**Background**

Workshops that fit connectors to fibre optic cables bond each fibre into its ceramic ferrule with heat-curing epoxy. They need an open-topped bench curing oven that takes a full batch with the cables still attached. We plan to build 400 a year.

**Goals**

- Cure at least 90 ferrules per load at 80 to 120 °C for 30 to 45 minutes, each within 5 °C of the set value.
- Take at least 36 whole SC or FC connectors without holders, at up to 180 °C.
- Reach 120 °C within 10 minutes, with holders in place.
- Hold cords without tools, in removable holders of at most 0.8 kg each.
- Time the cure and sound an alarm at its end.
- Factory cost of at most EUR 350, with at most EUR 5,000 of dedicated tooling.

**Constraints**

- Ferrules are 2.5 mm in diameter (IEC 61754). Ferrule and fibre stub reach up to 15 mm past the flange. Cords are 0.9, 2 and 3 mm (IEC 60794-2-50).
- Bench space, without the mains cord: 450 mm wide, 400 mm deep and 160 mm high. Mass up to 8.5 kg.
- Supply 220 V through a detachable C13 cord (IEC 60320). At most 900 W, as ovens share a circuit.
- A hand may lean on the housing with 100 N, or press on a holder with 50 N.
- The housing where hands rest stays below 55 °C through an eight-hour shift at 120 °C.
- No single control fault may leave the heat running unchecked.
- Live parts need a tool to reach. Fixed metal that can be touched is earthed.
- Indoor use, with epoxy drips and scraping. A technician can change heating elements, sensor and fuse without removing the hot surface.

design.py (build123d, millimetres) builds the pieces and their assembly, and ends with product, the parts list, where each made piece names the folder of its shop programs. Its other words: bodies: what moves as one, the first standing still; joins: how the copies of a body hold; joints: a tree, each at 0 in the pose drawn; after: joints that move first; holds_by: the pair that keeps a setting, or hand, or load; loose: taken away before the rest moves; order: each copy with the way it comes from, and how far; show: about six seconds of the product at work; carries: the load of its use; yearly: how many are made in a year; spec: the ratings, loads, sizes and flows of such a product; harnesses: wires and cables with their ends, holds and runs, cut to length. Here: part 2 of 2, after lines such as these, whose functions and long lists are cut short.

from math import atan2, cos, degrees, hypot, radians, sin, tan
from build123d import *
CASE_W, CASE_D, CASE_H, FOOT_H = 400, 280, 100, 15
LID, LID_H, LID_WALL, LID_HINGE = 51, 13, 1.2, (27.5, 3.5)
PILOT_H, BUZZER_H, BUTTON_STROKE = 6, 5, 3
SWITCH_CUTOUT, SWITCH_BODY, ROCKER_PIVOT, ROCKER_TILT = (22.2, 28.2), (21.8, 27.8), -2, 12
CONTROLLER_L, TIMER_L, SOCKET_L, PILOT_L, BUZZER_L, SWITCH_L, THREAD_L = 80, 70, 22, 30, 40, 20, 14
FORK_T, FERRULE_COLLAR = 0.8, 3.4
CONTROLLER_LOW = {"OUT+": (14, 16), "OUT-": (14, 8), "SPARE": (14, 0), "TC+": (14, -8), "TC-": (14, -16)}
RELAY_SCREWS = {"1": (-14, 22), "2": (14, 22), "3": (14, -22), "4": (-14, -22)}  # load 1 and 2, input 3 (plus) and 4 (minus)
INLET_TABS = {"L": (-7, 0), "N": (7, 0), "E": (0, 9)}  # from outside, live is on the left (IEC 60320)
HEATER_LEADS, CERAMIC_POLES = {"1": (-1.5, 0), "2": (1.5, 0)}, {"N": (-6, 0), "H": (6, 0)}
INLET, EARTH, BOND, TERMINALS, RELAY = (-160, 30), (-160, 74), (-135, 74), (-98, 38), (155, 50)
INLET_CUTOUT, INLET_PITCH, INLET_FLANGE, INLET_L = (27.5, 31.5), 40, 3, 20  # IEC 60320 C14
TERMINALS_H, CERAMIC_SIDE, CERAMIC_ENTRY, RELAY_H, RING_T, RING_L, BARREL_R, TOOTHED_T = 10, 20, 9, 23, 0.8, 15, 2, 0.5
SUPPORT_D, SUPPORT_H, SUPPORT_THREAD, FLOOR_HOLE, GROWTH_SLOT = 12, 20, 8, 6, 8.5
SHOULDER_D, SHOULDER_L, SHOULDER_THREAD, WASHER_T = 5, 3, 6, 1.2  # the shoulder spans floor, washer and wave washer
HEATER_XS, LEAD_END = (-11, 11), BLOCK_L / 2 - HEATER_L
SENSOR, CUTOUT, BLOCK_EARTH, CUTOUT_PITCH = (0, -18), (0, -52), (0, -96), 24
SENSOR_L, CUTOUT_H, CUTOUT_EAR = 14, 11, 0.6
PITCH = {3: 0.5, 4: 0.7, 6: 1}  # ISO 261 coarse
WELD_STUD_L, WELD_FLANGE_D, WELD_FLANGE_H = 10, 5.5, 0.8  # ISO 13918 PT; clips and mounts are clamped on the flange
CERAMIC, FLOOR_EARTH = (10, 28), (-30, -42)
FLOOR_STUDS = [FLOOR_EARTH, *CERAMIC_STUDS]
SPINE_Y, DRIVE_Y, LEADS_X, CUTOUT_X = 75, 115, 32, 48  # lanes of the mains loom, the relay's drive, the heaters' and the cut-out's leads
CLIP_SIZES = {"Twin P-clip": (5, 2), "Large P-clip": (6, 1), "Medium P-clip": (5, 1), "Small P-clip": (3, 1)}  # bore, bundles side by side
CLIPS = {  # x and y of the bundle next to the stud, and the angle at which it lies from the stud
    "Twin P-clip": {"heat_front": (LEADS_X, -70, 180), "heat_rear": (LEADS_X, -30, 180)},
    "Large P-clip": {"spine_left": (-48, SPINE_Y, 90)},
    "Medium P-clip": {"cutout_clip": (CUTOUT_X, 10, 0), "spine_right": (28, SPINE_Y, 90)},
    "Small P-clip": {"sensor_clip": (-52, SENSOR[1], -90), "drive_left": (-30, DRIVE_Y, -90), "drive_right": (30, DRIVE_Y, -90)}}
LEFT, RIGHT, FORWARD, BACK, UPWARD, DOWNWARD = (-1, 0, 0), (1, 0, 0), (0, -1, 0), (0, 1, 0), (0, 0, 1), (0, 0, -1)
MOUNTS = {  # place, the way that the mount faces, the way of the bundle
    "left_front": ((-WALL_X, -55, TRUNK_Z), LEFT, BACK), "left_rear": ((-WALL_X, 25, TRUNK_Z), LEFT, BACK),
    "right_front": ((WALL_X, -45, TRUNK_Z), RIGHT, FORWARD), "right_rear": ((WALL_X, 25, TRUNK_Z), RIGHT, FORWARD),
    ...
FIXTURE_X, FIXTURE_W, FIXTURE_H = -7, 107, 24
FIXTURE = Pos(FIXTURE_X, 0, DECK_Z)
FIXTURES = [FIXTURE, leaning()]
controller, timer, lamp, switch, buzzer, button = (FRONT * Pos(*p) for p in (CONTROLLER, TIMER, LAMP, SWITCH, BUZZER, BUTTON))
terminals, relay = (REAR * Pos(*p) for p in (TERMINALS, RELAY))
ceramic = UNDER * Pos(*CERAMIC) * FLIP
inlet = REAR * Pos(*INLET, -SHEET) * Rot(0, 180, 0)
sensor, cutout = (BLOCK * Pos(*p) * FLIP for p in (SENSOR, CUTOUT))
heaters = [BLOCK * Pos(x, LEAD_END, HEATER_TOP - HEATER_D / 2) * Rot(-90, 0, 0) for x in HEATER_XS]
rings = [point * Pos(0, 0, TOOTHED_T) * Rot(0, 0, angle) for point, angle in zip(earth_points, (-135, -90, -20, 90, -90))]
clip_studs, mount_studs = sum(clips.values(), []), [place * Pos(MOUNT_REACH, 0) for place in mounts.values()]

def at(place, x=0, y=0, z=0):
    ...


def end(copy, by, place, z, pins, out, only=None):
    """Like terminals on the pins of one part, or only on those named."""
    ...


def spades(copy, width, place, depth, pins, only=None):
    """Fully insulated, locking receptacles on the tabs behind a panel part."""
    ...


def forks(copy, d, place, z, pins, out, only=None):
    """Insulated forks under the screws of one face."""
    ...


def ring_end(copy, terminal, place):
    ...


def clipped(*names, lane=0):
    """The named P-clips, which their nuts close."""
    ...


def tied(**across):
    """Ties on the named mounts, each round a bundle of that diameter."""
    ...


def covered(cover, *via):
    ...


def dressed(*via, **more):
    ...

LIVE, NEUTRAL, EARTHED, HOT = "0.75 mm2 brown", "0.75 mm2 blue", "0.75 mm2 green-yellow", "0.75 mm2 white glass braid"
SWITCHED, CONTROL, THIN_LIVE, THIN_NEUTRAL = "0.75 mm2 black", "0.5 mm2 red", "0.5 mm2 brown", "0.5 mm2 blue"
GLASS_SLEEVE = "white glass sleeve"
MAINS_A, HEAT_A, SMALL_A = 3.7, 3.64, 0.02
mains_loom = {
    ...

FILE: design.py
    "runs": [
        covered("ties", "side_front", 60, "side_rear", 76, "to_inlet", 37, "to_strip", 26, "to_left", 24, "spine_left", 58, "to_ceramic",
                18, "spine_right", 20, "to_cutout", 24, "to_right", 80, "relay_tie"),
        ["side_front", 64, "controller"], ["to_inlet", 48, "inlet"],
        ["to_strip", 70, [TERMINALS[0], 112, 82], "strip_top"], ["to_strip", 74, [TERMINALS[0], 112, 26], "strip_low"],
        covered("ties", "to_left", 57, [-73, 55, 73], "left_rear", 80, "left_front"), ["left_front", 61, [-76, -78, 68], "switch"], ["left_front", 43, "lamp"],
        ["to_ceramic", 36, [CERAMIC[0], 58, 51], "ceramic"],
        covered(GLASS_SLEEVE, "to_cutout", 66, "cutout_clip", 112, [CUTOUT_X, -26, 44], [28, -50, 37], [8, -52, 37], "cutout"),
        ["relay_tie", 36, "relay_1"], ["relay_tie", 62, [150, 102, 106], "relay_2"],
        covered("ties", "to_right", 57, [73, 55, 73], "right_rear", 35, "to_timer", 35, "right_front"),
        ["right_front", 60, [76, -68, 68], "button"], ["right_front", 43, "buzzer"],
        ["to_timer", 108, [125, -25, 36], "timer_low"], ["to_timer", 82, [115, -30, 104], "timer_top"]],
    "wires": [
        # fused inlet, both poles of the switch, terminal strip
        ["L_IN", "inlet.L", "switch.L1", LIVE, MAINS_A], ["N_IN", "inlet.N", "switch.N1", NEUTRAL, MAINS_A],
        ["L", "switch.L2", "strip_top.L2", LIVE, MAINS_A], ["N", "switch.N2", "strip_top.N2", NEUTRAL, MAINS_A],
        ["L", "strip_top.L1", "controller.L", THIN_LIVE, SMALL_A], ["N", "strip_top.N1", "controller.N", THIN_NEUTRAL, SMALL_A],
        # the controller's limit contact changes over 10 K above the set value: it cuts the heat, even with the relay shorted, and feeds the buzzer
        ["L", "strip_low.L3", "controller.COM", LIVE, HEAT_A], ["LIMIT", "controller.HEAT", "relay_1.1", SWITCHED, HEAT_A],
        ["ALARM", "controller.ALARM", "timer_top.6", CONTROL, SMALL_A],
        # heater branch: relay, cut-out, ceramic terminal, and the lamp across the heaters
        ["PULSED", "relay_2.2", "cutout.1", HOT, HEAT_A], ["HEAT", "cutout.2", "ceramic.H", HOT, HEAT_A],
        ["N", "ceramic.N", "strip_low.N4", NEUTRAL, HEAT_A],
        ["HEAT", "ceramic.H", "lamp.1", CONTROL, SMALL_A], ["N", "ceramic.N", "lamp.2", THIN_NEUTRAL, SMALL_A],
        # timer: live goes to its contact at pin 8 and on through the button to pin 7; the contact closes to pin 6 and the buzzer
        ["L", "strip_low.L4", "timer_low.8", THIN_LIVE, SMALL_A], ["L", "timer_low.8", "button.1", THIN_LIVE, SMALL_A],
        ["RUN", "button.2", "timer_low.7", CONTROL, SMALL_A], ["N", "strip_low.N3", "timer_low.2", THIN_NEUTRAL, SMALL_A],
        ["ALARM", "timer_top.6", "buzzer.2", CONTROL, SMALL_A], ["N", "timer_low.2", "buzzer.1", THIN_NEUTRAL, SMALL_A]]}


def heater_leads(k, length, lead, tail):
    """A heater's own two leads, in a glass sleeve; they have ferrules of their own, so that it is changed alone."""
    entries = ceramic * Pos(0, CERAMIC_SIDE / 2, (k - 1.5) * FERRULE_COLLAR)
    drop = [at(heaters[k - 1], z=-8), [HEATER_XS[k - 1], -116, 50]]  # down the pocket and through the window, clear of its edge
    return {
        "name": f"Heater {k} leads", "after": "Large P-clip-1",
        "ends": {"heater": end(f"Cartridge heater-{k}", "lead", heaters[k - 1], 0, HEATER_LEADS, FORWARD),
                 "ceramic": end("Ceramic terminal-1", "ferrule", entries, CERAMIC_ENTRY, CERAMIC_POLES, FORWARD)},
        "holds": clipped("heat_front", "heat_rear", lane=2 - k),
        "runs": [dressed("heater", length, *drop, *lead, "heat_front", cover=GLASS_SLEEVE),
                 covered(GLASS_SLEEVE, "heat_front", 40, "heat_rear", *tail, "ceramic")],
        "wires": [["N", "heater.1", "ceramic.N", HOT, HEAT_A / 2], ["HEAT", "heater.2", "ceramic.H", HOT, HEAT_A / 2]]}


# Sensor lead and relay drive have holds of their own, 20 or more from the mains
sensor_lead = {
    "name": "Sensor lead", "after": "Small P-clip-1",
    "ends": {"sensor": {"on": "Thermocouple-1", "by": "lead", "at": at(sensor, z=SENSOR_L), "out": DOWNWARD},
             "controller": forks("Controller-1", 3, controller, -CONTROLLER_L, CONTROLLER_LOW, RIGHT, "TC+ TC-")},
    "holds": clipped("sensor_clip"),
    "runs": [dressed("sensor", 66, [*SENSOR, 45], [-42, SENSOR[1], 60], "sensor_clip"), ["sensor_clip", 80, "controller"]],
    "cables": [{"kind": "2x0.22 screened type K thermocouple cable, grey glass braid", "d": 3, "from": "sensor", "to": "controller",
                "cores": [["TC+", "1", "TC+", "green", 0], ["TC-", "2", "TC-", "white", 0]]}]}

relay_drive = {
    "name": "Relay drive", "after": "Small P-clip-1",
    "ends": {"controller": forks("Controller-1", 3, controller, -CONTROLLER_L, CONTROLLER_LOW, RIGHT, "OUT+ OUT-"),
             **{f"relay_{pin}": forks("Solid-state relay-1", 4, relay, RELAY_H, RELAY_SCREWS, DOWNWARD, pin) for pin in "34"}},
    "holds": {**tied(deck_front=3.5, deck_rear=3.5, drive_drop=3.5, drive_end=3.5), **clipped("drive_left", "drive_right")},
    "runs": [["controller", 62, "deck_front"],
             covered("twisted", "deck_front", 75, "deck_rear", 84, "drive_drop", 56, [-60, DRIVE_Y, 57], "drive_left", 60, "drive_right", 77, "drive_end"),
             ["drive_end", 60, [130, 118, 25], "relay_4"], ["drive_end", 92, [130, 106, 31], [160, 104, 26], "relay_3"]],
    "wires": [["SSR+", "controller.OUT+", "relay_3.3", "0.5 mm2 orange", SMALL_A], ["SSR-", "controller.OUT-", "relay_4.4", "0.5 mm2 grey", SMALL_A]]}


def earth_lead(name, after, start, finish, size, *via):
    return {"name": name, "after": after, "ends": {"a": start, "b": finish}, "runs": [["a", *via, "b"]], "wires": [["PE", "a.E", "b.E", size]]}


harnesses = [
    earth_lead("Block earth", "Nickel ring terminal-1", ring_end("Heating block-1", "Nickel ring terminal-2", rings[4]),
               ring_end("Stud-8", "Nickel ring terminal-1", rings[3]), f"{EARTHED} glass braid", 76, [-3, -74, 72], [-12, -80, 52], [-27, -74, 55]),
    earth_lead("Inlet earth", "Earth ring terminal-1", spades("Mains inlet-1", 4.8, inlet, INLET_L, INLET_TABS, "E"),
               ring_end("Stud-5", "Earth ring terminal-1", rings[0]), EARTHED, 85, [-168, 92, 62], [-180, 115, 68]),
    heater_leads(1, 117, ([16, -98, 50], [26, -82, 58]), (49, [22, -10, 57])),
    heater_leads(2, 109, ([30, -102, 50], [LEADS_X, -82, 58]), (57, [27, -8, 49])),
    mains_loom, sensor_lead, relay_drive,
    # long enough to lay the cover behind the upturned case; its loop lies away from vents and flanges
    earth_lead("Cover earth", "Earth ring terminal-2", ring_end("Stud-6", "Earth ring terminal-2", rings[1]),
               ring_end("Stud-7", "Earth ring terminal-3", rings[2]), EARTHED, 280, [-135, 116, 58], [-122, 100, 26], [-60, 98, 19], [-35, 82, 19], [-60, 70, 19])]


def copies(name, last, first=1):
    return [f"{name}-{k}" for k in range(first, last + 1)]


def fixture(k):
    return [f"Ferrule strip-{k}", f"Comb board-{k}", f"Ledge-{k}", *copies("Strip screw", 3 * k, 3 * k - 2), *copies("Ledge screw", 3 * k, 3 * k - 2)]


def put(names, *path):
    return {"put": names if isinstance(names, list) else [names], "path": [list(move) for move in path]}


def facing(name, side):
    """The copies of a piece at the tie mounts that face to one side."""
    return [f"{name}-{k}" for k, (point, faces, along) in enumerate(MOUNTS.values(), 1) if faces == side]


def mount_steps(name):
    return [put(facing(name, side), Vector(side) * 25, BELOW) for side in (LEFT, RIGHT, FORWARD, DOWNWARD)]


def fixture_steps(k):
    up = Plane(FIXTURES[k - 1]).z_dir * 40
    strip, board, ledge, *screws = fixture(k)
    return [{"put": [strip]}, put(board, up), put(screws[:3], up), put(ledge, -up), put(screws[3:], -up)]


def made(name, material, finish):
    return {name: {"folder": name.lower().replace(" ", "_"), "material": material, "finish": finish}}


def unit(bought, parts, **more):
    """The parts of a bought unit, each with its finish and grams."""
    return {name: {"bought": bought, "finish": finish, "grams": grams, **(more if k == 0 else {})} for k, (name, finish, grams) in enumerate(parts)}


def thread(male, d, z0, z1):
    return [{"male": male, "d": d, "pitch": PITCH.get(d, 1), "from": [0, 0, z0], "to": [0, 0, z1]}]


GREY, BLACK, PHENOLIC, STAINLESS = "#c9cdd1 paint", "black plastic", "#c4633f plastic", "stainless steel"
ABOVE, BELOW, AHEAD, ASTERN = (0, 0, 130), (0, 0, -130), (0, -130, 0), (0, 40, 0)
INSIDE_FRONT, OVER_TABS, INSIDE_REAR = [(0, 110, 0), BELOW], [(0, 55, 0), BELOW], [(0, -40, 0), BELOW]
floor_studs = copies("Stud", 7 + len(FLOOR_STUDS), 8)
p_clip_copies = [copy for kind in CLIPS for copy in copies(kind, len(CLIPS[kind]))]
weld_studs = copies("Weld stud", len(mount_studs + clip_studs))

product = {
    "name": "Fibre optic connector curing oven",
    "yearly": 400,
    "pieces": {
        **made("Case body", "steel DC01", GREY),
        **made("Front panel", "steel DC01", GREY),
        **made("Rear panel", "steel DC01", GREY),
        **made("Bottom cover", "steel DC01", GREY),
        **made("Guard", "mild steel S235", GREY),
        **made("Deck stop", "mild steel S235", GREY),
        **made("Heating block", "aluminium 6061-T6", "aluminium"),  # left bright, so that it radiates little into the trough
        **made("Ferrule strip", "aluminium 6061-T6", "aluminium"),
        **made("Comb board", "phenolic laminate", PHENOLIC),
        **made("Ledge", "phenolic laminate", "#9c402e plastic"),
        **{name: {"bought": size} for name, size in {
            "Clinch nut M4": "CLINCH M4", "Clinch nut M3": "CLINCH M3", "Stud": "STUD M4x12", "Lock nut": "ISO10511 M4",
            "Earth nut": "ISO10511 M4", "Clip nut": "ISO10511 M4", "Mount nut": "ISO10511 M4",
            "Foot screw": "ISO7045 M4x8", "Cover screw": "ISO7045 M4x6", "Inlet screw": "ISO7045 M3x8"}.items()},
        **{name: {"bought": size, "finish": STAINLESS} for name, size in {
            "Set screw": "ISO4026 M4x10", "Earth screw": "ISO7045 M4x8",
            "Wave washer": "DIN137 M5", "Cut-out screw": "ISO7045 M3x6", "Strip screw": "ISO7045 M3x10", "Ledge screw": "ISO4762 M3x10"}.items()},
        **unit("screw-on rubber foot 30 x 15 with steel washer", [("Foot", "black rubber", 11)], material="rubber"),
        **unit("steatite stand-off insulator 12 x 20, male-female M4", [("Support", "black ceramic", 7)], material="steatite",
               threads=thread(True, 4, SUPPORT_H, SUPPORT_H + SUPPORT_THREAD) + thread(False, 4, 0, SUPPORT_THREAD)),
        **unit("DIN 988 shim washer 5 x 10 x 1.2", [("Washer", STAINLESS, 0.6)], material="stainless steel 304"),
        **unit("socket shoulder screw 5 x 3, M4, shoulder length +0.1/0", [("Block screw", STAINLESS, 3)], material="stainless steel 304",
               threads=thread(True, 4, -SHOULDER_L, -SHOULDER_L - SHOULDER_THREAD)),
        **unit("DIN 6798 A4.3 toothed lock washer", [("Toothed washer", STAINLESS, 0.15)], material="stainless steel 304"),
        **unit("cartridge heater 10 x 240, 220 V 400 W, ceramic seal, glass-fibre leads", [("Cartridge heater", STAINLESS, 90)], material="stainless steel 304"),
        **unit("type K thermocouple, M6 screw-in", [("Thermocouple", STAINLESS, 6)], material="stainless steel 304", threads=thread(True, 6, 0, -10)),
        **unit("ceramic thermal cut-out 230 C, 250 V 10 A, hand reset, upright 6.3 tabs", [("Thermal cut-out", "white ceramic", 8)], material="steatite"),
        **unit("crimp ring terminal M4", [("Earth ring terminal", "tin", 1)], material="copper"),
        **unit("nickel crimp ring terminal M4, 480 C", [("Nickel ring terminal", "nickel", 1)], material="nickel alloy 200"),
        **{kind: {"bought": f"stainless P-clip for {bundles} x {bore} mm, silicone-lined, M4 hole", "finish": STAINLESS, "material": "stainless steel 304", "grams": 3}
           for kind, (bore, bundles) in CLIP_SIZES.items()},
        **unit("nylon cable tie mount, heat-stabilised, M4 hole", [("Tie mount", "white plastic", 0.6)], material="PA6 V0"),
        **unit("ISO 13918 PT weld stud M4 x 10", [("Weld stud", "steel", 1)], material="cold-heading steel C10C",
               threads=thread(True, 4, 0, WELD_STUD_L - WELD_FLANGE_H)),
        **unit("IEC 60320 C14 mains inlet with 5 x 20 fuse T6.3 A", [("Mains inlet", BLACK, 16)]),
        **unit("barrier terminal strip 250 V 15 A, four ways bridged in pairs", [("Terminal strip", BLACK, 30)]),
        **unit("ceramic terminal block 250 V 15 A, two ways", [("Ceramic terminal", "white ceramic", 20)], material="steatite"),
        **unit("solid-state relay 240 V 25 A, input 3 to 32 V", [("Solid-state relay", BLACK, 110)]),
        **unit("PID temperature controller 48 x 48, 220 V 3 W, type K input, 12 V output, change-over limit contact 250 V 5 A", [
            ("Controller", BLACK, 130), ("Controller face", "#747b86 plastic", 3),
            ("Actual value display", "#8a4a62 plastic", 2), ("Set value display", "#9499a3 plastic", 2)]),
        **unit("digital timer 48 x 48, 220 V 3 W, 99 h 99 min, with hinged clear cover", [
            ("Timer", "#d6d6ce plastic", 130), ("Timer display", "#6e6678 plastic", 2), ("Timer cover frame", "clear", 2), ("Timer cover", "clear", 8)]),
        **unit("8-pin socket with screw terminals", [("Timer socket", BLACK, 35)]),
        **unit("panel clip for 48 x 48 instruments", [("Panel clip", "white plastic", 8)]),
        **unit("two-pole rocker switch 250 V 16 A, snap-in 22 x 28", [("Power switch", BLACK, 12), ("Rocker", "#c8282c plastic", 3)]),
        **unit("green LED pilot lamp 16 mm, 220 V 0.5 W", [("Heating lamp", BLACK, 8), ("Lamp lens", "#1fe0b0 plastic", 2)], threads=thread(True, 16, 0, -THREAD_L)),
        **unit("latching push button switch 16 mm, 250 V 3 A", [("Timer switch", BLACK, 8), ("Button", "#b8222c plastic", 1)], threads=thread(True, 16, 0, -THREAD_L)),
        **unit("flashing buzzer 22 mm, 220 V 1 W", [("Buzzer", BLACK, 20), ("Buzzer cap", "#741c30 plastic", 5)], threads=thread(True, 22, 0, -THREAD_L)),
        **unit("plastic panel nut M16 x 1", [("Panel nut M16", BLACK, 1)], threads=thread(False, 16, 0, 5)),
        **unit("plastic panel nut M22 x 1", [("Panel nut M22", BLACK, 2)], threads=thread(False, 22, 0, 7)),
        **unit("engraved phenolic hot surface label, ISO 7010 W017, side 50, with two ribbed press-in pins", [
            ("Warning label", BLACK, 1.3), ("Label face", "#f2c200 plastic", 0.6)]),
    },
    "bodies": {"case": ["Case body-1"], "fixture": fixture(1), "second fixture": fixture(2), "rocker": ["Rocker-1"], "button": ["Button-1"], "timer cover": ["Timer cover-1"]},
    "joins": [
        ["Front panel-1", "Case body-1", "weld"], ["Rear panel-1", "Case body-1", "weld"],  # TIG stitches, dressed flush
        ["Guard-1", "Case body-1", "weld"],  # fused tight all round the window's edge, from below
        *[[part, "Case body-1", "weld"] for part in copies("Deck stop", 4)],  # at their ends
        *[[part, "Case body-1", "press"] for part in copies("Clinch nut M4", 6) + floor_studs],
        *[[stud, "Rear panel-1" if stud in facing("Weld stud", FORWARD) else "Case body-1", "weld"] for stud in weld_studs],  # stud welds
        *[[part, "Bottom cover-1", "press"] for part in copies("Clinch nut M4", 10, 7) + ["Stud-7"]],
        *[[part, "Rear panel-1", "press"] for part in copies("Clinch nut M3", 2) + copies("Stud", 6)],
        ["Power switch-1", "Front panel-1", "snap"],
        ["Warning label-1", "Front panel-1", "press"],  # by its two pins
        ["Panel clip-1", "Controller-1", "clamp"], ["Panel clip-2", "Timer-1", "clamp"],
        ["Timer socket-1", "Timer-1", "press"],  # plugged on by hand and held by its eight sprung contacts
    ],
    "joints": [
        # both fixtures lift right off; the ranges are only as far as they need to come clear
        {"name": "lift", "type": "slide", "on": "case", "moves": "fixture", "at": at(FIXTURE), "axis": [0, 0, 1], "range": [0, 60], "loose": True},
        {"name": "take", "type": "slide", "on": "case", "moves": "second fixture", "at": at(FIXTURES[1]), "axis": [0, 0, 1], "range": [0, 100], "loose": True},
        # the rocker's over-centre spring and the button's latch are inside the bought switches
        {"name": "power", "type": "hinge", "on": "case", "moves": "rocker", "at": at(switch, z=ROCKER_PIVOT), "axis": [-1, 0, 0],
         "range": [0, 2 * ROCKER_TILT], "holds_by": ["Rocker-1", "Power switch-1"]},
        {"name": "start", "type": "slide", "on": "case", "moves": "button", "at": at(button), "axis": [0, 1, 0],
         "range": [0, BUTTON_STROKE], "holds_by": ["Button-1", "Timer switch-1"]},
        {"name": "cover", "type": "hinge", "on": "case", "moves": "timer cover", "at": at(timer, 0, *LID_HINGE), "axis": [-1, 0, 0],
         "range": [0, 123], "after": {"take": 100}, "holds_by": "hand"},
    ],
    "harnesses": harnesses,
    "order": [
        {"put": ["Case body-1"]},
        put("Guard-1", ABOVE),
        put(copies("Deck stop", 4), ABOVE),
        put(floor_studs, ABOVE),  # their heads lie flush, under the coat
        put(copies("Clinch nut M4", 6), (0, 0, 5), (0, -CASE_D, 0)),
        {"group": "rear", "steps": [{"put": ["Rear panel-1"]}, put(copies("Clinch nut M3", 2), AHEAD), put(copies("Stud", 6), ASTERN)]},
        put("@rear", ASTERN),
        put("Front panel-1", AHEAD),
        *mount_steps("Weld stud"),  # through templates, with an angle gun
        put(weld_studs[len(MOUNTS):], BELOW),  # the case is now welded, then powder coated with its threads capped
        *mount_steps("Tie mount"),
        *mount_steps("Mount nut"),
        put("Mains inlet-1", ASTERN),
        put(copies("Inlet screw", 2), ASTERN),
        put(["Terminal strip-1", "Solid-state relay-1"], *INSIDE_REAR),
        put(copies("Lock nut", 4), *INSIDE_REAR),
        put("Ceramic terminal-1", BELOW),
        put(copies("Lock nut", 6, 5), BELOW),
        {"group": "block", "steps": [{"put": ["Heating block-1"]}, put(copies("Support", 4), BELOW)]},
        put("@block", ABOVE),
        put(copies("Washer", 4), BELOW),
        put(copies("Wave washer", 4), BELOW),  # they hold the supports down on the floor, and let the rear pair slide
        put(copies("Block screw", 4), BELOW),  # tight on their shoulders
        put(copies("Cartridge heater", 2), (0, CASE_D, 0)),  # heaters, sensor and cut-out go in and out with the block in place
        put(copies("Set screw", 2) + ["Thermocouple-1", "Thermal cut-out-1"], BELOW),  # set screws with 230 C thread locker
        put(copies("Toothed washer", 5, 4), BELOW),
        put(copies("Nickel ring terminal", 2), BELOW),  # with the block's earth lead
        put(copies("Cut-out screw", 2) + ["Earth screw-1", "Earth nut-4"], BELOW),
        put(["Heating lamp-1", "Lamp lens-1"], AHEAD),
        put(["Buzzer-1", "Buzzer cap-1"], AHEAD),
        put(["Panel nut M16-1", "Panel nut M22-1"], *OVER_TABS),
        put(["Timer switch-1", "Button-1"], AHEAD),
        put("Panel nut M16-2", *OVER_TABS),
        put(["Power switch-1", "Rocker-1"], AHEAD),
        put(["Controller-1", "Controller face-1", "Actual value display-1", "Set value display-1"], AHEAD),
        put(["Timer-1", "Timer display-1", "Timer cover frame-1", "Timer cover-1"], AHEAD),
        put(copies("Panel clip", 2), *INSIDE_FRONT),
        put("Timer socket-1", *INSIDE_FRONT),
        put(["Warning label-1", "Label face-1"], AHEAD),
        *[put(copies(name, 2), *INSIDE_REAR) for name in ("Toothed washer", "Earth ring terminal", "Earth nut")],  # earth leads of inlet and cover
        put(p_clip_copies, BELOW),  # still open; with the oven upside down, heater leads, mains loom, sensor lead and relay drive are laid in turn
        put(copies("Clip nut", len(p_clip_copies)), BELOW),
        {"group": "bottom", "steps": [
            {"put": ["Bottom cover-1"]}, put(copies("Clinch nut M4", 10, 7), ABOVE), put("Stud-7", BELOW), put(copies("Foot", 4), BELOW),
            put(copies("Foot screw", 4), BELOW), *[put(f"{name}-3", ABOVE) for name in ("Toothed washer", "Earth ring terminal", "Earth nut")]]},
        put("@bottom", BELOW),  # it lies behind the case while its earth lead is screwed on
        put(copies("Cover screw", 6), BELOW),
        *[step for k in (1, 2) for step in ({"group": f"fixture {k}", "steps": fixture_steps(k)}, put(f"@fixture {k}", ABOVE))],
    ],
    "show": [
        {"move": {"power": 2 * ROCKER_TILT}, "seconds": 0.5}, {"light": True, "seconds": 0.5},
        {"move": {"lift": 60}, "seconds": 1.2}, {"move": {"lift": 0}, "seconds": 1.2},
        {"move": {"cover": 75}, "seconds": 1}, {"move": {"cover": 0}, "seconds": 0.8},
        {"move": {"start": BUTTON_STROKE}, "seconds": 0.8},
    ],
    "carries": [{"on": ["Case body-1"], "newtons": 100}],
    "spec": {
        "size": [527, 386, 207],
        "grams": 7500, "loads": [{"on": "Comb board-1", "newtons": 50, "way": [0, 0, -1], "at": at(FIXTURE, -FIXTURE_W / 2, 0, FIXTURE_H)}],
        # at the top of the range, 40 to 200 C; the phenolic fixtures cure at up to 130 C, and a higher setting takes the controller's pass code
        "volts": 220, "watts": 800, "hot": {"Cartridge heater-1": 300, "Cartridge heater-2": 300, "Heating block-1": 200},
        "mates": [["Front panel-1", "cutout 48", at(controller), [0, -1, 0]], ["Front panel-1", "cutout 48", at(timer), [0, -1, 0]],
                  ["Front panel-1", "22 hole", at(buzzer), [0, -1, 0]],
                  *[["Front panel-1", "16 hole", at(place), [0, -1, 0]] for place in (lamp, button)]],
    },
}
